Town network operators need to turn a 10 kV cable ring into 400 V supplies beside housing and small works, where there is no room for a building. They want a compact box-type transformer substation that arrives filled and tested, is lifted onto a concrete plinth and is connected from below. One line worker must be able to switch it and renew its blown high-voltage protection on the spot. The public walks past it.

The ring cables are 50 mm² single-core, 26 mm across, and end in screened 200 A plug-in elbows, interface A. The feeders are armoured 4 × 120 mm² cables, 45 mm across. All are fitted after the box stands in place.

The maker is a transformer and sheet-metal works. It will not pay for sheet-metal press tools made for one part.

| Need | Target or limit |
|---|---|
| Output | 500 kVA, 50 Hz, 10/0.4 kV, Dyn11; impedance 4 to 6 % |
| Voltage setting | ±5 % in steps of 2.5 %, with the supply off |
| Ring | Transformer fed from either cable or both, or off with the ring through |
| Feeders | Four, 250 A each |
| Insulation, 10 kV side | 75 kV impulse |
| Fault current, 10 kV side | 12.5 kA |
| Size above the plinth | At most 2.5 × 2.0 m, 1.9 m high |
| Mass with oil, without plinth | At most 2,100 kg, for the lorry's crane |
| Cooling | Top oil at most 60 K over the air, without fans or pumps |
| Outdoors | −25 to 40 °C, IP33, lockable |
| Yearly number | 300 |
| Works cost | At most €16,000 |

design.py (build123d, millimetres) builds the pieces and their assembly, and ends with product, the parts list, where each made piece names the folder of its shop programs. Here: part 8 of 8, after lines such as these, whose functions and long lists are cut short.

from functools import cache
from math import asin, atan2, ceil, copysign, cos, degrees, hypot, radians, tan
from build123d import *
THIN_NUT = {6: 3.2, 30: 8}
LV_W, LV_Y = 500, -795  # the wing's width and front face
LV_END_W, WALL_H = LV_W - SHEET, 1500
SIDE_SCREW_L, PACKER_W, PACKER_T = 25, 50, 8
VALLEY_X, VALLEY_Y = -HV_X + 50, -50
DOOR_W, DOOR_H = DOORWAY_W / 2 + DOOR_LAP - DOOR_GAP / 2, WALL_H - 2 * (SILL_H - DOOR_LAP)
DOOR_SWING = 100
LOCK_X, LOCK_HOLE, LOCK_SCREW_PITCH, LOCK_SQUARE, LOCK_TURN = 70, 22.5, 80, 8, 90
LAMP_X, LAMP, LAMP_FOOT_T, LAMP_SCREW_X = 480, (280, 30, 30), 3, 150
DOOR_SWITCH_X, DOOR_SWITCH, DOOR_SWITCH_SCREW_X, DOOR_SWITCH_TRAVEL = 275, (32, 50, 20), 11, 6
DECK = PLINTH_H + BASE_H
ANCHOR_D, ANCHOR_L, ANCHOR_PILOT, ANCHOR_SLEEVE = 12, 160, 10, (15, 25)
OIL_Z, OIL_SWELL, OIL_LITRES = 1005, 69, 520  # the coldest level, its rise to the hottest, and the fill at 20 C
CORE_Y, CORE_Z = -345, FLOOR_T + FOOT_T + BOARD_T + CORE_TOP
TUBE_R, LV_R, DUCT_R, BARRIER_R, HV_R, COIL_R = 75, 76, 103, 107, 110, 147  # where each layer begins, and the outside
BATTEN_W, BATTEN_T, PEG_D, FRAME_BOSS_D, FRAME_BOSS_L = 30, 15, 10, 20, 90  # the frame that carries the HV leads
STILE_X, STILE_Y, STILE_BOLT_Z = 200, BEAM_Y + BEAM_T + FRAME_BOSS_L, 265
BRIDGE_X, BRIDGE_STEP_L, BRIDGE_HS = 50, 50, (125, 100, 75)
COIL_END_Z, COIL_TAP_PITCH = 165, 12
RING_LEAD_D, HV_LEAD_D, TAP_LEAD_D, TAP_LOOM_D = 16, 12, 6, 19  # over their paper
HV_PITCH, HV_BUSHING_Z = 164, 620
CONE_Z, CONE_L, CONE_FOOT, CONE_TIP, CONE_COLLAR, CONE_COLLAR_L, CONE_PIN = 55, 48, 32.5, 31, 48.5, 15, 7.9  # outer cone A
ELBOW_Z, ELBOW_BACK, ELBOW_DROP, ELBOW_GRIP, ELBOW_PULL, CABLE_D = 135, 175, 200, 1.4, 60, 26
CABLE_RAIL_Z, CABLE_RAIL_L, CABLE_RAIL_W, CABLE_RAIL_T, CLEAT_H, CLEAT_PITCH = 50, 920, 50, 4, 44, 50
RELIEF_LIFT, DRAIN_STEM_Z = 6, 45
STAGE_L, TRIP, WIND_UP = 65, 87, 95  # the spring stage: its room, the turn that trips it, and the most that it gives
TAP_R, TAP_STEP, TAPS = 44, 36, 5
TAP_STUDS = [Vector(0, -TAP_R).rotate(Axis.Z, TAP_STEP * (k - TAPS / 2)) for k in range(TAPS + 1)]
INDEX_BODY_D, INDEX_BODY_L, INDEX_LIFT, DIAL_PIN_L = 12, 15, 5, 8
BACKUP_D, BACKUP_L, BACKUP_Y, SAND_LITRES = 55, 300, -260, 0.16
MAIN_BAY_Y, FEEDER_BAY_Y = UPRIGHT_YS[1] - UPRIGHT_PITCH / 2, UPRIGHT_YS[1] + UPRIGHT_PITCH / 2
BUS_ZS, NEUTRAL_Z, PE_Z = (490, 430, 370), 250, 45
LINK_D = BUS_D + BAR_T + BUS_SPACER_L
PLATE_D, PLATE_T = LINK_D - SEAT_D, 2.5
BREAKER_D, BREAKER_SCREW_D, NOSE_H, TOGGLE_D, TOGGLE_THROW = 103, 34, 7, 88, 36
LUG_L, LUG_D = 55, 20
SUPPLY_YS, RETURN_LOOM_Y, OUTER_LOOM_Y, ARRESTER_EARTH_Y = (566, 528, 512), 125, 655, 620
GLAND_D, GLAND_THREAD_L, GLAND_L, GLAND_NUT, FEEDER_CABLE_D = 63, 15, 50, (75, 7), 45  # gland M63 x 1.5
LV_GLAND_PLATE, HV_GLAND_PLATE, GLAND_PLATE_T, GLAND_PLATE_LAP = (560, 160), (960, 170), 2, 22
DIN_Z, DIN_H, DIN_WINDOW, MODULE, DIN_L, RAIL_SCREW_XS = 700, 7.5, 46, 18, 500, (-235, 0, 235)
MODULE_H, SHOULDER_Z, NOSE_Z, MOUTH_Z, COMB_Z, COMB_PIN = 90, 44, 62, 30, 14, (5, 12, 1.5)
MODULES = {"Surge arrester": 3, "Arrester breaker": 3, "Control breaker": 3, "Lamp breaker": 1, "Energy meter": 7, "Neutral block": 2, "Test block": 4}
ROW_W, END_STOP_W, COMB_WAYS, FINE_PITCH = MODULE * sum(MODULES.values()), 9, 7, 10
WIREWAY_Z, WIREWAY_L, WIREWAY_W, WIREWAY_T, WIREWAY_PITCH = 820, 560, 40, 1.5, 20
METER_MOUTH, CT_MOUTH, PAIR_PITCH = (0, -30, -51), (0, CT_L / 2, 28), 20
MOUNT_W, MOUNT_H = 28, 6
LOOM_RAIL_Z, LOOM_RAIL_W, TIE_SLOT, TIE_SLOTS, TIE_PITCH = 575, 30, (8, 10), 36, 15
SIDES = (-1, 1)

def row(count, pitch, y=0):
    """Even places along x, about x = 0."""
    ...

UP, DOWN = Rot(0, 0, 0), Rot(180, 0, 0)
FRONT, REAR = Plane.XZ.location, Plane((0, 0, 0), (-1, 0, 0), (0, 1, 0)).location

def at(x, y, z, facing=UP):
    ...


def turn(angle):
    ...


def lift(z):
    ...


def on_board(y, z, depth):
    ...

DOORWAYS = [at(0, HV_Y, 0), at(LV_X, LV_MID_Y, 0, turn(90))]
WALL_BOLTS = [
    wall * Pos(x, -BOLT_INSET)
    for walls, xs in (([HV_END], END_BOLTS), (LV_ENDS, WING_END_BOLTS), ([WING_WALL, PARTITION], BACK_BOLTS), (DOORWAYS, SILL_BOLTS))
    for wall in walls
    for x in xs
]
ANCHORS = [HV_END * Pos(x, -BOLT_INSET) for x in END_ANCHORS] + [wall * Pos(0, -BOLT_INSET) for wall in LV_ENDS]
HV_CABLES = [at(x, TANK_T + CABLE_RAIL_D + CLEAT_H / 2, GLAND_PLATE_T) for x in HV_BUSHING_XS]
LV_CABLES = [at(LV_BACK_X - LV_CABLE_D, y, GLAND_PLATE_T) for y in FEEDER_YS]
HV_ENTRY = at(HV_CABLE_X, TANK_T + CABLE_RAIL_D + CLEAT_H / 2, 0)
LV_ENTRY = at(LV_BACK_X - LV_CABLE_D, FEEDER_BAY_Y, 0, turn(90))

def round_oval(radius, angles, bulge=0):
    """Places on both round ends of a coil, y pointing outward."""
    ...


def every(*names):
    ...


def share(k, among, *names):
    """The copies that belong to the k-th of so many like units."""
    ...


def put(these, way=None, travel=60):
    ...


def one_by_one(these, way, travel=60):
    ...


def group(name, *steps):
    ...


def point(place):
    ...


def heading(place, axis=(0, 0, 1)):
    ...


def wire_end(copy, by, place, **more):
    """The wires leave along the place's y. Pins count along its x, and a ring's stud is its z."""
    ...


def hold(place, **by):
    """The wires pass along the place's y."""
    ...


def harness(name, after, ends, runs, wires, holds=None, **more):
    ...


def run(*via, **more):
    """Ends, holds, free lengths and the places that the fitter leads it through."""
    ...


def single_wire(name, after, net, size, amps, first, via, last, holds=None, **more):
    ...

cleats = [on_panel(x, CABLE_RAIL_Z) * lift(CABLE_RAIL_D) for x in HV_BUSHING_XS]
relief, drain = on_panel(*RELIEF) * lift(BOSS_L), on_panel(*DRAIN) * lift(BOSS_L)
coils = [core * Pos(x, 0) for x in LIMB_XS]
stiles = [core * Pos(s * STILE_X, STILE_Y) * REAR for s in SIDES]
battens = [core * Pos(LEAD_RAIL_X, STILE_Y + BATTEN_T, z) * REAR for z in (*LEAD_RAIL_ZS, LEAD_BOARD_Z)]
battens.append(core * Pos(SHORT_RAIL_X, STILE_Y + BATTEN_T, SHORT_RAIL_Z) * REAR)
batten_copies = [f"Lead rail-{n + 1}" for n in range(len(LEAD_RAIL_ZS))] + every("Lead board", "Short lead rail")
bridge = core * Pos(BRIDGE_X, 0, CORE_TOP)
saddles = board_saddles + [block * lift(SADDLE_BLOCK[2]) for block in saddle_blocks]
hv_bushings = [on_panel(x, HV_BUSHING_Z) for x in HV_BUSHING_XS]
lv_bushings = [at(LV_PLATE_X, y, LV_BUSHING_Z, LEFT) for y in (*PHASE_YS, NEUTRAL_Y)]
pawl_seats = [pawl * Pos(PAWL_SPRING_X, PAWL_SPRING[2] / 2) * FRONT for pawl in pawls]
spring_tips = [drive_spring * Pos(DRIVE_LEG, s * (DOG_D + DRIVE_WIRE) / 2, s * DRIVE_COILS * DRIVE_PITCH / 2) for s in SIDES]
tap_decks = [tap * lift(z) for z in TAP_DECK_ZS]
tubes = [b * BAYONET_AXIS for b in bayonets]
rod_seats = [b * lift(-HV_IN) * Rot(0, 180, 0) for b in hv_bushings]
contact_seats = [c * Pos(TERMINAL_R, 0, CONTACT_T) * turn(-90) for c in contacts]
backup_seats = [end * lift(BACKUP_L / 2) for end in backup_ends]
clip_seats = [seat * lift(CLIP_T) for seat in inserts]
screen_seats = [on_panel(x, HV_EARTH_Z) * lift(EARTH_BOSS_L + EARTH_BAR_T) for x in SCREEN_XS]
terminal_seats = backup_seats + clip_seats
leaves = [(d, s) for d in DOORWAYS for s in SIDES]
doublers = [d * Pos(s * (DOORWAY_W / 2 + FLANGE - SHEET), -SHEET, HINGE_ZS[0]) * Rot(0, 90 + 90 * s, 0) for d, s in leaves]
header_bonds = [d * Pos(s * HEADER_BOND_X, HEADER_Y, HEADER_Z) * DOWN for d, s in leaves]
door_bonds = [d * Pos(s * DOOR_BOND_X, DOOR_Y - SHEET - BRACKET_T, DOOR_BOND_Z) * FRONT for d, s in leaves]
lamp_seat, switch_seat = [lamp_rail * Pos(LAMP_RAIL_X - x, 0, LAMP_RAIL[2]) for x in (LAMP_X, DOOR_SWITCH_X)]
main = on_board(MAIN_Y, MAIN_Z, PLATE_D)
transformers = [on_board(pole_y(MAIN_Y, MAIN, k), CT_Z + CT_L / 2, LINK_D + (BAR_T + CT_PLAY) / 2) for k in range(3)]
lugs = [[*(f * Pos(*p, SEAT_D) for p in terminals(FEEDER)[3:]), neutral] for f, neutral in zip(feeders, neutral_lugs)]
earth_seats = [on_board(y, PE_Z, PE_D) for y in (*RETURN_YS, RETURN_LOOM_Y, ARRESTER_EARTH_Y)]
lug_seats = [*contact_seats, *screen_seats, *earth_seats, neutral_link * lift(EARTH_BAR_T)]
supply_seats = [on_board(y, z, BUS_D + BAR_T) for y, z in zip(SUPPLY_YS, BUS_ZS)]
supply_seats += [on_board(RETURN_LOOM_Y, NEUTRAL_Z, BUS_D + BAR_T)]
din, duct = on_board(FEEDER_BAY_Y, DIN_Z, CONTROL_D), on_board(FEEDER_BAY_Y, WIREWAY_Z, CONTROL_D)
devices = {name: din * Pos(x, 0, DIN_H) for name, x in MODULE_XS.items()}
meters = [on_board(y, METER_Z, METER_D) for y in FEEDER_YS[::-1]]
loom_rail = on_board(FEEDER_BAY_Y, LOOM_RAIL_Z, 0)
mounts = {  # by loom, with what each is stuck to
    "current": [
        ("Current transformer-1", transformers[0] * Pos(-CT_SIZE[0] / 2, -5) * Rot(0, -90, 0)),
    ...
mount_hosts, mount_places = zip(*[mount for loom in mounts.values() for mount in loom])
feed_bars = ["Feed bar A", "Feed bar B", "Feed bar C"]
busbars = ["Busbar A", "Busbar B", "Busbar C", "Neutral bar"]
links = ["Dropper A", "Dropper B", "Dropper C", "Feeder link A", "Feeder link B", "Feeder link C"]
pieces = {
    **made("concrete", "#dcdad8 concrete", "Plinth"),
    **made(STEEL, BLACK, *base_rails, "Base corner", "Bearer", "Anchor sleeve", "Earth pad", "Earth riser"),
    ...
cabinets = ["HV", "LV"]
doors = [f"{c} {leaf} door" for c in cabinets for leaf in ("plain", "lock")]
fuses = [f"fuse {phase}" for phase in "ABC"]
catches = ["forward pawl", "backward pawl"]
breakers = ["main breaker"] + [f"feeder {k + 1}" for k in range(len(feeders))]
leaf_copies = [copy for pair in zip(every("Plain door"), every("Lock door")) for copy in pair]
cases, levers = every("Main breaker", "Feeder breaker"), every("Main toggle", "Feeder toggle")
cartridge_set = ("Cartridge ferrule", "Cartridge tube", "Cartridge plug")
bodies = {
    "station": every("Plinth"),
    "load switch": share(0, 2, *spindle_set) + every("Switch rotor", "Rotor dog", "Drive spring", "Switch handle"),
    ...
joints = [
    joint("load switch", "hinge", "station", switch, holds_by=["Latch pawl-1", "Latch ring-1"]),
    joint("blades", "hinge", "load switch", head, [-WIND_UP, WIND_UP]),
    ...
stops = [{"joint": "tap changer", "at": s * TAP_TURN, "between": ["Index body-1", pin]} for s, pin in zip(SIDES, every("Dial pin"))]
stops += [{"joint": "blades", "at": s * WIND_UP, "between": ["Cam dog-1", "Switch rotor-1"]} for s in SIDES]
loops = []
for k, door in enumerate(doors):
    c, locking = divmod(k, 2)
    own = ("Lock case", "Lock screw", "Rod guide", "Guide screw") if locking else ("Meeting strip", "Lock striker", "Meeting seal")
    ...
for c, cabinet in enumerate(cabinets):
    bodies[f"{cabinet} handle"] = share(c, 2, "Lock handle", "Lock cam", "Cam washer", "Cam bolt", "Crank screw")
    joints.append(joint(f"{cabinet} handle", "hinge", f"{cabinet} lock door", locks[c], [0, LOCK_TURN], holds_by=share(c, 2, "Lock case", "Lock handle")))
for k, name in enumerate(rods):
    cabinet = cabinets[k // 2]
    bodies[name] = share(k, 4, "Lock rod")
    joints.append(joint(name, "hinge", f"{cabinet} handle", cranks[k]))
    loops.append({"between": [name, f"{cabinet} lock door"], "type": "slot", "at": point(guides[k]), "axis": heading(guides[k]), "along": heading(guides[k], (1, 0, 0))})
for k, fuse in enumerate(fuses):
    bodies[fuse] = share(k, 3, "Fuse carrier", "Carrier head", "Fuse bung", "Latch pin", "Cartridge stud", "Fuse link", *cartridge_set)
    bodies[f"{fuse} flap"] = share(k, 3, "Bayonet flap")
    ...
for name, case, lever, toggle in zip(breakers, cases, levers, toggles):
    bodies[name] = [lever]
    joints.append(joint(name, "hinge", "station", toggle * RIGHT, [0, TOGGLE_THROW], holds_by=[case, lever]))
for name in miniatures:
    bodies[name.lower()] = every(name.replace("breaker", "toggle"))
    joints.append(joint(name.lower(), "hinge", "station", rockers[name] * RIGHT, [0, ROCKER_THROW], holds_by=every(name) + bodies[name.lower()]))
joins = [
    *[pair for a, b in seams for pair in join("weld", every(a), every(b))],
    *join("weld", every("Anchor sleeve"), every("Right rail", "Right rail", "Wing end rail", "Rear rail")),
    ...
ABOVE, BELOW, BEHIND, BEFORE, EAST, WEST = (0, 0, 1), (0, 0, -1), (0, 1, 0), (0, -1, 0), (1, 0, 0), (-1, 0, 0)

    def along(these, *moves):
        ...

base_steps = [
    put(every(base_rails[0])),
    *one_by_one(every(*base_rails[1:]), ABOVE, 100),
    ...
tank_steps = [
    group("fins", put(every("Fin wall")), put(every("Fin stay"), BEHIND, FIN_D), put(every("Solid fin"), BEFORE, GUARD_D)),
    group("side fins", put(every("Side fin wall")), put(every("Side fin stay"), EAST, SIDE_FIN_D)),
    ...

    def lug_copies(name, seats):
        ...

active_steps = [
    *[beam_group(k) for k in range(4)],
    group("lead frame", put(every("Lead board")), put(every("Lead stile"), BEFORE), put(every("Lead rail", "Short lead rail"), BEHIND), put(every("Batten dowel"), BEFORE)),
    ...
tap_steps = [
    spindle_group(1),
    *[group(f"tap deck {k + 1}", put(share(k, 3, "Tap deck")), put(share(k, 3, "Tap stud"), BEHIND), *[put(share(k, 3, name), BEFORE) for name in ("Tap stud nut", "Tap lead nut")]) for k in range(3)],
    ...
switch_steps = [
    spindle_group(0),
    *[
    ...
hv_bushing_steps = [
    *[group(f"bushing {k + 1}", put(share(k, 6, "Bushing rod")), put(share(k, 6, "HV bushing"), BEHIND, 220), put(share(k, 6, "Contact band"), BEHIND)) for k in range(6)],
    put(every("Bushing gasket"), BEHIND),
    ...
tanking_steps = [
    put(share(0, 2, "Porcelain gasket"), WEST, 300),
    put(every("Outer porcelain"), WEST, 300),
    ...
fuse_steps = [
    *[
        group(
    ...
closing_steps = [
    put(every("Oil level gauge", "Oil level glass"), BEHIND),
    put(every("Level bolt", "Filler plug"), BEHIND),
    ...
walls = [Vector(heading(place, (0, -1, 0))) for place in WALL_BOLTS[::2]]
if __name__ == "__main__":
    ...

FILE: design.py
    cabinet_steps = [
        group(
            "cabinets",
            put(every("Wing wall")),
            put(every("Partition"), BEHIND),
            put(every("Upright"), WEST),
            put(every("Loom rail"), WEST),
            put(["LV end wall-2"], BEHIND),
            put(every("Door rail")[1::2], BEFORE),
            put(["LV end wall-1"], BEFORE),
            put(every("Door jamb"), EAST),
            put(every("Door rail")[0::2], EAST),
            put(every("HV end wall"), EAST),
            put(share(0, 2, "Louvre screen"), WEST),
            put(share(2, 4, "Louvre screen"), BEHIND),
            put(share(3, 4, "Louvre screen"), BEFORE),
            *[along([knee], (0, 0, 5), heading(doorway, (-60 * s, -80, 0)), (0, 0, WALL_H)) for knee, (doorway, s) in zip(every("Sill knee"), leaves)],
            *[along(share(n, 4, "Bond stud"), (0, 0, -5), heading(doorway, (0, -80, 0)), (0, 0, WALL_H)) for n, doorway in enumerate(DOORWAYS)],
            *[along([copy], heading(place, (60, -80, 0)), (0, 0, WALL_H)) for copy, place in zip(every("Hinge doubler"), doublers)],
            put(every("Stay post"), ABOVE),
            along(every("Lamp rail"), (0, 0, -5), (80, 0, 0), (0, 0, 200)),
            put(every("Throat seal"), EAST),
        ),
        along(["@cabinets"], (-PACKER_T / 2, 0, 0), (0, 0, WALL_H + 20)),
        put(every("Throat bolt"), WEST),
        put(every("Side packer"), BEFORE),
        *[along(share(k, len(walls), "Wall bolt"), (0, 0, 20), inward * 80, (0, 0, WALL_H)) for k, inward in enumerate(walls)],
        *[put(share(k, 2, "Side screw"), way) for k, way in enumerate((EAST, WEST))],
        *[along(share(k, 2, "Side nut"), (s * SIDE_SCREW_L, 0, 0), (0, 0, WALL_H)) for k, s in enumerate(SIDES)],
    ]

    def mounts_on(*names):
        return [put([copy], heading(place), 20) for copy, host, place in zip(every("Tie mount"), mount_hosts, mount_places) if host in every(*names)]

    site_returns = every("Return bolt")[:4] + lug_copies("Lug bolt", earth_seats[:4])
    works_earths = [*earth_seats[4:], lug_seats[-1]]
    works_returns = every("Return bolt")[4:] + lug_copies("Lug bolt", works_earths)
    board_steps = [
        *mounts_on("Partition", "LV end wall"),
        along(every("LV earth bar"), (-5, 0, 0), (0, 0, 60), (-LV_W, 0, 0)),
        along(every("Earth spacer"), (0, 0, 60), (-LV_W, 0, 0)),
        *one_by_one(["Riser washer-1", "Riser bolt-1"], WEST),
        *[along([copy], (16, 0, 0), (0, 0, 60), (-LV_W, 0, 0)) for copy in ("Riser washer-2", "Riser nut-1")],
        group("main plate", put(every("Main plate")), put(every("Neutral insulator"), WEST), put(every("Insulator nut"), EAST)),
        put(["@main plate"], WEST),
        put(every("Control plate", "Meter plate", "Bar insulator", "Cover pillar"), WEST),
        put(every("Main plate bolt", "Gear plate bolt", "LV earth bolt"), WEST, 250),
        *mounts_on("Main plate", "Meter plate"),
        put(every(*busbars, "DIN rail", "Wiring duct"), WEST),
        along(every("Insulator bolt", "Rail screw", "Supply bolt"), (-250, 0, 0), (0, 0, 60), (-LV_W, 0, 0)),
        put([cases[0], levers[0]], WEST),
        put(every("Main spacer", "Feeder spacer"), WEST),
        put(every(*links), WEST, 100),
        put(every("Link bolt"), WEST, 100),
        put(every("Feeder plate"), WEST, 200),
        put(every("Feeder plate bolt"), WEST, 250),
        *[along([case, lever], (0, 0, -30), (-LV_W, 0, 0)) for case, lever in zip(cases[1:], levers[1:])],
        put(every("Main screw", "Feeder screw") + share(0, 2, "Feeder bolt"), WEST, 120),
        *[
            group(bar, put(every(bar)), put(share(k, 4, "Flexible"), ABOVE), put(share(k, 3, "Current transformer"), BELOW, 110), put(share(k, 3, "Bar clamp screw"), WEST))
            for k, bar in enumerate(feed_bars)
        ],
        group("Neutral feed", put(every("Neutral feed")), put(share(3, 4, "Flexible"), ABOVE)),
        *one_by_one([f"@{bar}" for bar in (*feed_bars, "Neutral feed")], WEST, 320),
        *mounts_on("Current transformer"),
        put(every("Main washer") + share(0, 2, "Dropper washer"), WEST, 100),
        put(every("Main bolt", "Dropper bolt", "Neutral bolt"), WEST, 100),
        *[
            along(these, (18, 0, 0), (0, -60, rise), (-LV_W, 0, 0))
            for behind in (share(1, 2, "Dropper washer"), every("Dropper nut"))
            for these, rise in ((behind[:3], -290), (behind[3:], -70))
        ],
        *[along(share(k, 2, "Spade bolt"), (0, 0, 40), (0, -36 * s, 0), (0, 0, -20), (-800, 0, 0)) for k, s in enumerate(SIDES)],
        *[put(every(name) + bodies.get(name.lower(), []), WEST) for name in MODULES],
        put(every("Rail stop", "Ammeter", "Voltmeter"), WEST, 80),
        put(every("Comb busbar"), BELOW, 20),
        *[along(these, (-250, 0, 0), (0, 0, 60), (-LV_W, 0, 0)) for these in (every("Neutral link"), works_returns)],
        *[along([copy], (20, 0, 0), (0, aside, 60), (-LV_W, 0, 0)) for copy, aside in zip(lug_copies("Lug nut", works_earths), (0, 0, 40))],
        put(every("Lamp"), BELOW),
        put(every("Door switch", "Door plunger"), BELOW),
        put(every("Lamp screw", "Door switch screw"), BELOW),
        put(every("Duct lid"), WEST),
    ]
    door_steps = []
    for k, door in enumerate(doors):
        c, locking = divmod(k, 2)
        inside, side = heading(DOORWAYS[c], (0, -1, 0)), heading(DOORWAYS[c], (leaves[k][1], 0, 0))
        own = [put(share(c, 2, name), inside) for name in (["Rod guide"] if locking else ["Meeting strip", "Lock striker", "Meeting seal"])]
        own += [put(list(halves), side) for halves in zip(share(k, 4, "Hinge pin"), share(k, 4, "Hinge socket"))]
        door_steps += [
            group(door, put([leaf_copies[k]]), put(share(k, 4, "Door stiffener", "Stay bracket", "Bond pad"), inside), put(share(4 + k, 8, "Bond stud"), inside), *own),
            put([f"@{door}"], heading(DOORWAYS[c], (0, 1, 0)), 100),
        ]

    for c, doorway in enumerate(DOORWAYS):
        inside = heading(doorway, (0, -1, 0))
        door_steps += [
            put(share(c, 2, "Lock case", "Lock handle"), heading(doorway, (0, 1, 0))),
            *[put(share(c, 2, name), inside, 120) for name in ("Lock screw", "Lock cam")],
            *[along([copy], (0, 0, -s * 22), Vector(inside) * 120) for s, copy in zip(SIDES, share(c, 2, "Lock rod"))],
            put(share(c, 2, "Cam washer"), inside, 120),
            put(share(c, 2, "Cam bolt", "Crank screw", "Guide screw"), inside, 120),
            *[along(share(c, 2, *names), (0, 0, 40), Vector(inside) * 120, (0, 0, WALL_H)) for names in (["Door stay"], ["Bracket screw", "Post screw"])],
            *[along(share(n, 4, name), Vector(way) * 20, Vector(inside) * 100, (0, 0, 400)) for name in ("Bond washer", "Bond nut") for n, way in ((c, BELOW), (2 + c, inside))],
        ]

    def through_doorway(these, place, *moves):
        """The way to a place on a wall, while the doors of its cabinet stand open."""
        c = int(place.position.X < VALLEY_X)
        out = Vector(heading(DOORWAYS[c], (0, 1, 0)))
        depth = (DOORWAYS[c].position - place.position).dot(out)
        hung = [copy for name in bodies if name.startswith(cabinets[c]) for copy in bodies[name]]
        return along(these, *moves, out * (depth + 300)) | {"aside": dict.fromkeys(hung, list(out * DOOR_W))}

    finishing_steps = [
        *[through_doorway([seal], doorway) for seal, doorway in zip(every("Door seal"), DOORWAYS)],
        group(
            "roof",
            put(every("HV ceiling")),
            put(every("LV ceiling"), WEST),
            put(every("Roof nut"), ABOVE),
            put(every("HV gable", "LV gable"), ABOVE),
            *one_by_one(every("HV roof", "LV roof"), ABOVE, 150),
        ),
        put(["@roof"], ABOVE),
        *[through_doorway(share(k, len(walls), "Roof bolt"), place, (0, 0, -20), inward * 80, (0, 0, -100)) for k, (inward, place) in enumerate(zip(walls, WALL_BOLTS[::2]))],
        put(every("Fin guard"), BEFORE, 300),
        put(every("Guard nut"), BEFORE, 300),
    ]
    works = [*base_steps, *tank_steps, *active_steps, *tap_steps, *tanking_steps, *hv_bushing_steps, *switch_steps, *fuse_steps, *closing_steps]
    works += [*cabinet_steps, *board_steps, *door_steps, *finishing_steps]
    site = [
        put(every("Plinth"), BELOW),
        *[through_doorway([copy], place, (0, 0, ANCHOR_L + 100), heading(place, (0, -40, 0))) for copy, place in zip(every("Anchor"), ANCHORS)],
        *one_by_one(every("Earth strap", "Strap washer", "Strap bolt"), BEFORE),
        group("HV entry", put(every("HV gland plate")), put(every("HV grommet"), ABOVE)),
        group("LV entry", put(every("LV gland plate")), put(every("Gland"), ABOVE), put(every("Gland nut"), BELOW)),
        through_doorway(["@HV entry"], HV_ENTRY, (0, 0, 8), (0, 200, 0), (0, 0, 90)),
        through_doorway(["@LV entry"], LV_ENTRY, (0, 0, 100)),
        *[through_doorway(share(k, 2, "Gland plate screw"), entry, (0, 0, 100)) for k, entry in enumerate((HV_ENTRY, LV_ENTRY))],
        *[through_doorway(every(name), hv_bushings[0]) for name in ("Elbow", "Elbow bail")],
        *[through_doorway(these, main, (-100, 0, 0)) for these in (every("Cable lug"), share(1, 2, "Feeder bolt"))],
        through_doorway(site_returns, main, (-40, 0, 0), (0, 0, 20), (-220, 0, 0), (0, 0, 40)),
        through_doorway(lug_copies("Lug nut", earth_seats[:4]), main, (20, 0, 0), (0, 0, 60), (-280, 0, 0)),
        group("inner cover", put(every("Inner cover")), put(every("Feeder hood"), WEST)),
        through_doorway(["@inner cover"], main, (-200, 0, 0), (0, 0, 80)),
        through_doorway(every("Cover screw"), main, (-30, 0, 0), (0, 0, 20)),
    ]

    def mate(copy, name, place):
        return [copy, name, point(place), heading(place)]

    # Supplies and loads
    # - 10 kV ring, feeds A and B, 100 A in service and 200 A when it is fed from one end: 50 mm2 cables, elbows, bushings, 50 mm2 leads, load switch.
    # - 10 kV 28.9 A from the switch by 16 mm2: backup fuse, bayonet, delta winding (16.7 A), and its taps by 6 mm2 to the tap changer.
    # - 400 V 722 A from the star winding: risers, leads, stems, feed bars, 800 A breaker, busbars, four 250 A breakers, 4 x 120 mm2 feeder cables.
    # - 400 V from the busbars by 10 mm2 to the comb: 40 A breaker and surge arrester (10 mm2, earth 16 mm2); 6 A breaker, energy meter and voltmeter (1.5 mm2).
    # - 230 V 6 A from the comb: lamp breaker, door switch, 5 W lamp (1.5 mm2).
    # - 5 A from each current transformer: test block, energy meter, ammeter and back (2.5 mm2); the returns are earthed at the test block.
    # - Earth: star point, neutral link, LV earth bar, riser, base, strap; 6 mm2 to each door; 16 mm2 to each feeder's armour.
    PHASES = list(zip(("L1", "L2", "L3"), ("brown", "black", "grey")))
    EARTH, FITTED = "green-yellow", works_returns[0]

    def on_lug_bolt(seat, angle=0, **more):
        """A ring lug that a through bolt presses on its bar or contact."""
        return wire_end(*lug_copies("Lug bolt", [seat]), "ring M8", seat * turn(angle), **more)

    def terminal(name, side, x=0, pitch=MODULE):
        """Ferrules in the upper (1) or lower (-1) terminals of a modular device, about x."""
        return wire_end(f"{name}-1", "ferrule", devices[name] * Pos(x, side * MODULE_H / 2, MOUTH_Z) * (UP if side > 0 else DOWN), pitch=pitch)

    def tied(loom, d):
        """Ties t1, t2 ... on the mounts of a loom that is d across."""
        return {f"t{k}": hold(place * lift(MOUNT_H + d / 2), tie=f"Tie mount-{mount_places.index(place) + 1}") for k, (_, place) in enumerate(mounts[loom], 1)}

    def on_rail(web, d, angle=0):
        """A tie round a web of the loom rail, counted from its middle."""
        return {"rail": hold(loom_rail * Pos(web * TIE_PITCH, 0, PLATE_D + d / 2) * turn(angle), tie="Loom rail-1")}

    harnesses = []
    for k, (cable, seat) in enumerate(zip(LV_CABLES, earth_seats)):
        cores = [(net, colour, 180) for net, colour in PHASES] + [("N", "blue", 0)]
        bars = [f"Feeder breaker-{k + 1}"] * 3 + ["Neutral bar-1"]
        ends = {net: wire_end(bar, "ring M8", lug * Pos(0, -LUG_L, LUG_D / 2) * turn(180), drawn=copy, mm2=120, amps=250) for (net, _, _), bar, lug, copy in zip(cores, bars, lugs[k], share(k, 4, "Cable lug"))}
        ends["PE"] = on_lug_bolt(seat, -30)
        ends["crutch"] = hold(cable * lift(GLAND_L + GLAND_THREAD_L) * FRONT, by="strip")
        ends["ground"] = {"by": "open", "at": point(cable * lift(FEEDER_CABLE_D - DECK)), "out": ABOVE}
        runs = [run("ground", DECK - FEEDER_CABLE_D + GLAND_L / 2, "gland", 40, "crutch"), *[run("crutch", length, net) for net, length in (("L1", 266), ("L2", 260), ("L3", 266), ("N", 172))]]
        runs.append(run("crutch", 250, cable * Pos(35, -10, 120), cable * Pos(95, 15, 130), "PE"))
        wires = [[net, f"crutch.{n}", f"{net}.1", f"120 mm2 {colour}", amps] for n, (net, colour, amps) in enumerate(cores, 1)] + [["PE", "crutch.5", "PE.1", f"16 mm2 {EARTH}"]]
        jacket = [[net, str(n), str(n), colour, amps] for n, (net, colour, amps) in enumerate([*cores, ("PE", f"{EARTH} 16 mm2", 0)], 1)]
        cables = [{"kind": "4x120 armoured cable", "d": FEEDER_CABLE_D, "from": "ground", "to": "crutch", "cores": jacket}]
        holds = {"gland": hold(cable * lift(GLAND_L / 2) * FRONT, by=f"Gland-{k + 1}")}
        harnesses.append(harness(f"Feeder {k + 1}", site_returns[0], ends, runs, wires, holds, cables=cables))
    for k, ((net, colour), (web, below, above)) in enumerate(zip(PHASES, ((-12, 77, 135), (-9, 145, 125), (-8, 207, 125)))):
        bar, breaker = wire_end(f"{busbars[k]}-1", "ring M6", supply_seats[k]), terminal("Arrester breaker", -1, (k - 1) * MODULE)
        bows = [on_board(SUPPLY_YS[k], z, LINK_D) for z in BUS_ZS[:k][::-1]]  # clear of the other phases' bars
        harnesses.append(single_wire(f"Control supply {net}", FITTED, net, f"10 mm2 {colour}", 1, bar, [below, *bows, "rail", above], breaker, on_rail(web, 6.2)))
    harnesses += [
        harness(
            "Arrester",
            FITTED,
            {"breaker": terminal("Arrester breaker", 1), "arrester": terminal("Surge arrester", 1)},
            [run("breaker", 85, "arrester")],
            [[net, f"breaker.{n}", f"arrester.{n}", f"10 mm2 {colour}"] for n, (net, colour) in enumerate(PHASES, 1)],
        ),
        single_wire("Arrester earth", FITTED, "PE", f"16 mm2 {EARTH}", 0, terminal("Surge arrester", -1), [143, "rail", 138, "t1", 91, "t2", 91, "t3", 141, "t4", 112], on_lug_bolt(earth_seats[-1]), tied("arrester", 7.3) | on_rail(-16, 7.3)),
        harness(
            "Control return",
            FITTED,
            {
                "block": terminal("Neutral block", -1),
                "test": terminal("Test block", -1, -3 * FINE_PITCH),
                "neutral": wire_end("Neutral bar-1", "ring M6", supply_seats[3] * turn(180)),
                "earth": on_lug_bolt(earth_seats[-2]),
            },
            [run("block", 123, "rail"), run("test", 127, "rail"), run("rail", 141, "t1", 109, "t2", 102, "t3", 95, "foot", cover="spiral"), run("foot", 75, "neutral"), run("foot", 150, "earth")],
            [["N", "neutral.1", "block.1", "2.5 mm2 blue", 1], ["PE", "earth.1", "test.1", f"2.5 mm2 {EARTH}"]],
            tied("return", 8) | on_rail(8, 8) | {"foot": hold(on_board(RETURN_LOOM_Y, 200, 30))},
        ),
        harness(
            "Current transformers",
            FITTED,
            {f"ct{k + 1}": wire_end(f"Current transformer-{k + 1}", "ferrule", ct * Pos(CT_MOUTH), pitch=PAIR_PITCH) for k, ct in enumerate(transformers)}
            | {"test": terminal("Test block", -1, FINE_PITCH / 2, FINE_PITCH)},
            [
                run("ct3", 130, "branch"),
                run("ct2", 58, "branch"),
                run("branch", 125, "t1", cover="spiral"),
                run("ct1", 98, "t1"),
                run("t1", 140, "t2", 124, "t3", 118, "t4", 137, "rail", 148, "test", cover="spiral"),
            ],
            [[f"{net} S{s}", f"ct{k + 1}.{s}", f"test.{k + 3 * s - 2}", f"2.5 mm2 {colour}", 5] for k, (net, colour) in enumerate(PHASES) for s in (1, 2)],
            tied("current", 12) | on_rail(16, 12, 90) | {"branch": hold(transformers[1] * Pos(CT_MOUTH) * Pos(-35, 45) * turn(90))},
        ),
    ]

    # The metering wires lie in the duct, and leave it by the slot nearest their terminals.
    lamp_back = lamp_seat * Pos(0, -LAMP[1] / 2, LAMP[2] / 3) * turn(180)
    ends = {
        "control": terminal("Control breaker", 1),
        "light": terminal("Lamp breaker", 1),
        **{name: terminal("Energy meter", 1, x * FINE_PITCH, FINE_PITCH) for name, x in (("loop", -5), ("volts", -2), ("out", 1.5), ("in", 4.5))},
        "neutral": terminal("Neutral block", 1, 0, FINE_PITCH),
        **{name: terminal("Test block", 1, x * FINE_PITCH, FINE_PITCH) for name, x in (("s1", -1.5), ("s2", 1.5))},
        **{f"m{k}": wire_end(copy, "ferrule", meter * Pos(METER_MOUTH) * DOWN, pitch=PAIR_PITCH) for k, (copy, meter) in enumerate(zip(every("Voltmeter", "Ammeter"), meters))},
    }
    slots = row(WIREWAY_L // WIREWAY_PITCH, WIREWAY_PITCH)
    slot_of = {name: int((FEEDER_BAY_Y - end["at"][1] + WIREWAY_L / 2) // WIREWAY_PITCH) for name, end in ends.items()}
    used = sorted({0, *slot_of.values()})
    runs = [run(f"d{a}", (b - a) * WIREWAY_PITCH, f"d{b}", **{"in": "Wiring duct-1"}) for a, b in zip(used, used[1:])]
    runs += [run(f"d{slot}", 95 if name.startswith("m") else 82, name) for name, slot in slot_of.items()]
    runs.append(run("d0", 145, "t1", 136, "t2", 121, "t3", 121, "t4", 145, "t5", 136, "t6", 126, "t7", 126, "t8", 260, "lamp", cover="grey sleeve"))
    ends["lamp"] = wire_end("Lamp-1", "ferrule", lamp_back * Pos(LAMP[0] / 2 - 20, 0), pitch=5)
    wires = [["N", "neutral.1", "volts.4", "1.5 mm2 blue"], ["N", "neutral.2", "lamp.2", "1.5 mm2 blue", 0.1], ["L1", "light.1", "lamp.1", "1.5 mm2 brown", 0.1]]
    for n, (net, colour) in enumerate(PHASES, 1):
        wires.append([net, f"control.{n}", f"volts.{n}", f"1.5 mm2 {colour}", 0.1])
        wires += [[f"{net} {leg}", a, b, f"2.5 mm2 {colour}", 5] for leg, a, b in (("S1", f"s1.{n}", f"in.{n}"), ("SM", f"out.{n}", f"m{n}.1"), ("S2", f"m{n}.2", f"s2.{n}"))]
    wires += [[net, f"loop.{n}", f"m0.{n}", f"1.5 mm2 {colour}"] for n, (net, colour) in enumerate(PHASES[:2], 1)]
    holds = tied("lamp", 7) | {f"d{k}": hold(duct * Pos(*slots[k], WIREWAY_W / 2) * turn(90)) for k in used}
    harnesses += [
        harness("Metering", "Lamp screw-1", ends, runs, wires, holds),
        harness(
            "Door switch",
            "Lamp screw-1",
            {
                "lamp": wire_end("Lamp-1", "ferrule", lamp_back * Pos(20 - LAMP[0] / 2, 0), pitch=5),
                "switch": wire_end("Door switch-1", "ferrule", switch_seat * Pos(0, -DOOR_SWITCH[1] / 2, DOOR_SWITCH[2] / 2) * turn(180), pitch=5),
            },
            [run("lamp", 125, "switch", cover="grey sleeve")],
            [["L1", "lamp.1", "switch.1", "1.5 mm2 brown", 0.1], ["L1 switched", "switch.2", "lamp.2", "1.5 mm2 black", 0.1]],
        ),
    ]
    for k, (door, (_, s)) in enumerate(zip(doors, leaves)):
        header = wire_end(f"Bond stud-{k + 1}", "ring M6", header_bonds[k] * turn(90 * s))
        harnesses.append(single_wire(f"{door} earth", f"Bond nut-{k + 5}", "PE", f"6 mm2 flex {EARTH}", 0, header, [265], wire_end(f"Bond stud-{k + 5}", "ring M6", door_bonds[k])))

    # The HV leads are stranded copper in crepe paper. They are brazed to the coils and lashed to the lead frame with cotton tape on the bench,
    # where the unfused ring leads are clamped under bolted saddles; only the lugs at bushings, switch and bayonets are bolted in the tank.
    rail_y = CORE_Y + STILE_Y + 1.5 * BATTEN_T

    def lashed(k, x, d, side=1, slope=0):
        """On the front (1) or back (-1) of the k-th batten, running at a slope to it."""
        place = Pos(x, rail_y + side * (BATTEN_T + d) / 2, battens[k].position.Z) * FRONT * turn(slope - 90)
        return hold(place, by="tape", on=batten_copies[k])

    def across_stile(k, z):
        return hold(stiles[k] * Pos(0, z, BATTEN_T + HV_LEAD_D / 2) * turn(90), by="tape", on=f"Lead stile-{k + 1}")

    def on_coil(k, z, angle, swing, tilt=0):
        """Leaves the HV coil's face at an angle round it, swung sideways and tilted up."""
        place = coils[k] * lift(z) * round_oval(COIL_R, [angle])[0] * turn(swing) * Rot(tilt, 90, 0)
        return wire_end(f"HV coil-{k + 1}", "weld", place)

    def bolted(copy, seat, angle, size=8, **more):
        return wire_end(copy, f"ring M{size}", seat * turn(angle), **more)

    def name_holds(way):
        """A way lists free lengths, holds and the places between them; this gives its holds by name, and the way with those names."""
        holds = {f"h{k}": step for k, step in enumerate(way) if isinstance(step, dict)}
        return holds, [f"h{k}" if isinstance(step, dict) else step for k, step in enumerate(way)]

    def paper_lead(name, net, amps, first, way, last, mm2=16, d=HV_LEAD_D):
        holds, via = name_holds(way)
        cable = {"kind": f"1x{mm2} paper-covered 12 kV cable", "d": d, "from": "a", "to": "b", "cores": [[net, "1", "1", "brown", amps]]}
        return harness(name, "Stile bolt-1", {"a": first, "b": last}, [run("a", *via, "b")], [], holds, cables=[cable])

    def along_batten(k, x0, x1, d):
        """Lashings at even steps of 150 at most."""
        n = ceil(abs(x1 - x0) / 150)
        step = (x1 - x0) / n
        return [part for j in range(n + 1) for part in (round(abs(step)), lashed(k, x0 + j * step, d, slope=180 * (step < 0)))][1:]

    def saddled(n):
        return hold(saddles[n - 1] * lift(RING_LEAD_D / 2), by=f"Lead saddle-{n}")

    def behind(k, x, slope=90, d=HV_LEAD_D):
        return lashed(k, x, d, -1, slope)

    def before(k, x, slope):
        return lashed(k, x, TAP_LOOM_D, 1, slope)

    ring_ways = [  # by bushing, L1 L2 L3 of feed A and L3 L2 L1 of feed B: the angles of both lugs, and the way
        (-55, -42, [165, saddled(1), 115, saddled(2), 95, saddled(3), 192, saddled(11), 180]),
        (-65, -62, [139, saddled(4), 100, saddled(5), 78, saddled(6), 218]),
        (-80, -85, [189, saddled(7), 205]),
        (-62, 100, [133, saddled(8), 101, saddled(9), 192]),
        (-70, 72, [157, saddled(10), 214]),
        (-15, 58, [225, saddled(12), 141]),
    ]
    for k, (start, finish, way) in enumerate(ring_ways):
        side, phase = k // 3, min(k, 5 - k)
        n, net = 3 * (2 - phase) + side, f"{'AB'[side]} L{phase + 1}"
        first = bolted(f"Bushing rod-{k + 1}", rod_seats[k], start, 10, after="Rod nut-1")
        last = on_lug_bolt(contact_seats[n], finish, after="Sleeve nut-1")
        harnesses.append(paper_lead(f"Ring lead {net}", net, 100, first, way, last, 50, RING_LEAD_D))
        mouth = hv_bushings[k] * Pos(0, -ELBOW_DROP, ELBOW_Z) * turn(180)
        ends = {
            "elbow": wire_end(f"Bushing rod-{k + 1}", "bullet", mouth, drawn=f"Elbow-{k + 1}", mm2=50, amps=200, fitted_in_place=True),
            "ground": {"by": "open", "at": point(HV_CABLES[k] * lift(FEEDER_CABLE_D - DECK)), "out": ABOVE},
        }
        cleat = {"cleat": hold(cleats[k] * lift(CLEAT_H / 2), by=f"Cable cleat-{k + 1}")}
        drop = run("elbow", HV_BUSHING_Z - ELBOW_DROP - CABLE_RAIL_Z + 2, "cleat", CABLE_RAIL_Z + DECK - FEEDER_CABLE_D - GLAND_PLATE_T, "ground")
        cable = {"kind": "1x50 screened 12 kV cable", "d": CABLE_D, "from": "ground", "to": "elbow", "cores": [[net, "1", "1", "red", 100]]}
        tail = wire_end(f"Elbow-{k + 1}", "lead", mouth * Pos(0, -10, -18) * Rot(-45, 0, 0))
        harnesses += [
            harness(f"Ring cable {net}", "Elbow-1", ends, [drop], [], cleat, cables=[cable]),
            single_wire(f"Screen {net}", "Elbow-1", "PE", f"16 mm2 {EARTH}", 0, tail, [295], on_lug_bolt(screen_seats[k])),
        ]
    switch_ways = [(240, 455, [at(-90, -420, 850), at(-240, -420, 840)]), (245, 310, [at(-20, -380, 820), at(-100, -400, 820)]), (255, 188, [])]
    line_ways = [[222, behind(3, -300), 168], [228, behind(3, -130), 228], [226, behind(3, -55), 312, across_stile(1, 220), 140]]
    delta_ways = [  # from the foot of each coil to the head of the next, which it meets at this swing and tilt: the LV leads by 30 degrees
        (47, -20, [118, across_stile(0, -135), 110, behind(1, -130), 145, behind(2, -140), 174]),
        (55, 0, [195, behind(1, 140), 145, behind(2, 135), 118, across_stile(1, 150), 95]),
        (-15, -65, [145, *along_batten(0, 190, -190, HV_LEAD_D), 215, behind(1, -312), 145, behind(2, -318), 101]),
    ]
    tap_ways = [
        [149, *along_batten(2, -170, 315, TAP_LOOM_D), 156, before(4, 412, 75), 147, before(3, 433, 80), 133],
        [149, *along_batten(1, 135, 385, TAP_LOOM_D), 187, before(2, 475, 90), 105, before(4, 475, 90), 146, before(3, 483, 82), 95],
        [138, behind(2, 435, 72, TAP_LOOM_D), 106, behind(4, 448, 87, TAP_LOOM_D), 146, behind(3, 462, 78, TAP_LOOM_D), 110],
    ]
    tap_lugs = [(-30, 190, [(0, 28), (52, 20)]), (180, 195, [(-20, -70), (52, -78)]), (-150, 138, [(52, -68)]), (-90, 98, [(52, -37)]), (-90, 75, []), (-90, 83, [])]
    for k in range(3):
        n, net = 3 * (2 - k) + 2, f"H{k + 1}"
        (inlet, outlet), clips = share(k, 3, "Backup terminal"), [f"Terminal bolt-{terminal_seats.index(seat) + 1}" for seat in clip_seats[2 * k :]]
        over = hold(bridge * Pos(0, BRIDGE_STEP_L * (k - 1), BRIDGE_HS[k] + HV_LEAD_D / 2) * turn(105 + 15 * k), by="tape", on="Lead bridge-1")
        near, far, arch = switch_ways[k]
        swing, tilt, delta_way = delta_ways[k]
        harnesses += [
            paper_lead(f"Switch lead {net}", net, 28.9, on_lug_bolt(contact_seats[n], 75, after="Sleeve nut-1"), [near, over, far, *arch], bolted(inlet, backup_seats[2 * k], -60)),
            paper_lead(f"Fuse lead {net}", net, 28.9, bolted(outlet, backup_seats[2 * k + 1], 0), [225], bolted(clips[0], clip_seats[2 * k], 90, after="Bayonet nut-1")),
            paper_lead(f"Line lead {net}", net, 28.9, bolted(clips[1], clip_seats[2 * k + 1], 180, after="Bayonet nut-1"), line_ways[k], on_coil(k, COIL_END_Z, -4, 10 + 25 * k, 50 - 10 * k)),
            paper_lead(f"Delta link {net}", f"H{(k + 1) % 3 + 1}", 16.7, on_coil(k, -COIL_END_Z, 0, 60 if k == 2 else -60), delta_way, on_coil((k + 1) % 3, COIL_END_Z, 8, swing, tilt)),
        ]
        lug_plane = tap_decks[k] * lift(-THIN_NUT[6])
        ends = {"coil": on_coil(k, 0, -10, -60 if k == 2 else -40) | {"pitch": COIL_TAP_PITCH}}
        holds, via = name_holds(tap_ways[k])
        holds["fan"] = hold(lug_plane * Pos(115, -45, -4) * turn(65))
        runs = [run("coil", *via, "fan")]
        for j, (stud_place, copy, (angle, length, places)) in enumerate(zip(TAP_STUDS, share(k, 3, "Tap stud"), tap_lugs), 1):
            ends[f"t{j}"] = wire_end(copy, "ring M6", lug_plane * Pos(stud_place) * turn(angle) * Rot(0, 180, 0), after=share(k, 3, "Tap lead nut")[0])
            runs.append(run(f"t{j}", length, *[lug_plane * Pos(*p, -3) for p in places], "fan"))
        cables = [
            {"kind": "1x6 paper-covered 12 kV cable", "d": TAP_LEAD_D, "from": "coil", "to": f"t{j}", "cores": [[f"{net} tap {j}", str(j), "1", "brown", 16.7]]}
            for j in range(1, len(TAP_STUDS) + 1)
        ]
        harnesses.append(harness(f"Tap leads {net}", "Stile bolt-1", ends, runs, [], holds, cables=cables))

    product = {
        "name": "Pad-mounted box substation 500 kVA",
        "yearly": 300,
        "pieces": pieces,
        "bodies": bodies,
        "joins": joins,
        "joints": joints,
        "stops": stops,
        "loops": loops,
        "followers": [
            *[{"joint": name, "between": [copy, "Latch ring-1", "Rotor dog-1"], "toward": -1} for name, copy in zip(catches, every("Latch pawl"))],
            {"joint": "door switch", "between": ["Door plunger-1", "Lock door-2"], "toward": 1},
            *[{"joint": f"{fuse} flap", "between": share(k, 3, "Bayonet flap", "Fuse carrier", *cartridge_set), "toward": -1} for k, fuse in enumerate(fuses)],
        ],
        "springs": [
            {"copy": "Pawl spring-1", "from": [catches[0], point(pawl_seats[0])], "to": [catches[1], point(pawl_seats[1])]},
            {"copy": "Drive spring-1", "from": ["blades", point(spring_tips[0])], "to": ["load switch", point(spring_tips[1])], "window": True},
        ],
        "fills": [
            {"in": "Tank floor-1", "of": "mineral oil", "litres": OIL_LITRES},
            *[{"in": copy, "of": "sand", "litres": SAND_LITRES} for copy in every("Backup tube")],
        ],
        "harnesses": harnesses,
        "order": works + site,
        "show": [
            {"move": {f"{c} handle": LOCK_TURN for c in cabinets}, "seconds": 0.6},
            {"move": dict.fromkeys(doors[1::2], DOOR_SWING), "seconds": 1},
            {"move": dict.fromkeys(doors[0::2], DOOR_SWING), "seconds": 1},
            {"move": dict.fromkeys(breakers, TOGGLE_THROW), "seconds": 0.4},
            *[
                move
                for start in (0, 90)
                for move in ({"move": {"load switch": start + TRIP, "blades": -TRIP}, "seconds": 0.5}, {"move": {"load switch": start + 90, "blades": 0}, "seconds": 0.2})
            ],
            {"move": {"relief": RELIEF_LIFT, "index pin": INDEX_LIFT, "fuse B latch": 90}, "seconds": 0.4},
            {"move": {"relief": 0, "tap changer": TAP_STEP, "fuse B.turn": 90}, "seconds": 0.6},
            {"move": {"index pin": 0, "fuse B.slide": 250}, "seconds": 1},
        ],
        "spec": {
            "grams": 2_335_000 + 1_650_000,  # the substation with its oil, and an estimate for the plinth
            "volts": 10000,
            "amps": 28.9,
            "hz": 50,
            "ka": 12.5,
            "bil_kv": 75,
            "watts_lost": 6000,
            "cooling": "ONAN",
            "ip": "IP33",
            "mates": [
                mate("HV bushing-1", "cone A", hv_bushings[0] * lift(CONE_Z)),
                mate("Elbow-1", "elbow A", hv_bushings[0] * lift(CONE_Z) * DOWN),
                mate("Tank panel-1", "bushing well", hv_bushings[0]),
                mate("Bushing plate-1", "tank hole 1/1250", lv_bushings[0]),
                mate("Outer porcelain-1", "bushing 1/1250", lv_bushings[0] * DOWN),
                ["LV stem-1", "NEMA pad 2"],
                ["Feed bar B-1", "bar 40x10"],
                ["Current transformer-2", "CT window 40"],
                mate("Meter plate-1", "cutout 96", meters[0]),
                ["Ammeter-1", "meter 96"],
                ["DIN rail-1", "DIN rail"],
                ["Control breaker-1", "DIN foot"],
                mate("LV gland plate-1", "gland hole M63", LV_CABLES[0]),
                ["Cable lug-2", "lug M8"],
            ],
            "swap": {"pull": heading(tubes[1]), "grip": "Fuse latch-2", "release": "fuse B latch", "live": True, "tools": True},
            "loads": [{"in": "Tank shell-1", "bar": 0.28}],
            "flows": [
                {"of": "mineral oil", "bar": 0.28, "in": point(drain * lift(-10)), "out": point(drain * lift(75)), "open": {"drain": 90}, "shut": {"drain": 0}, "bore": 18},
            ],
        },
    }
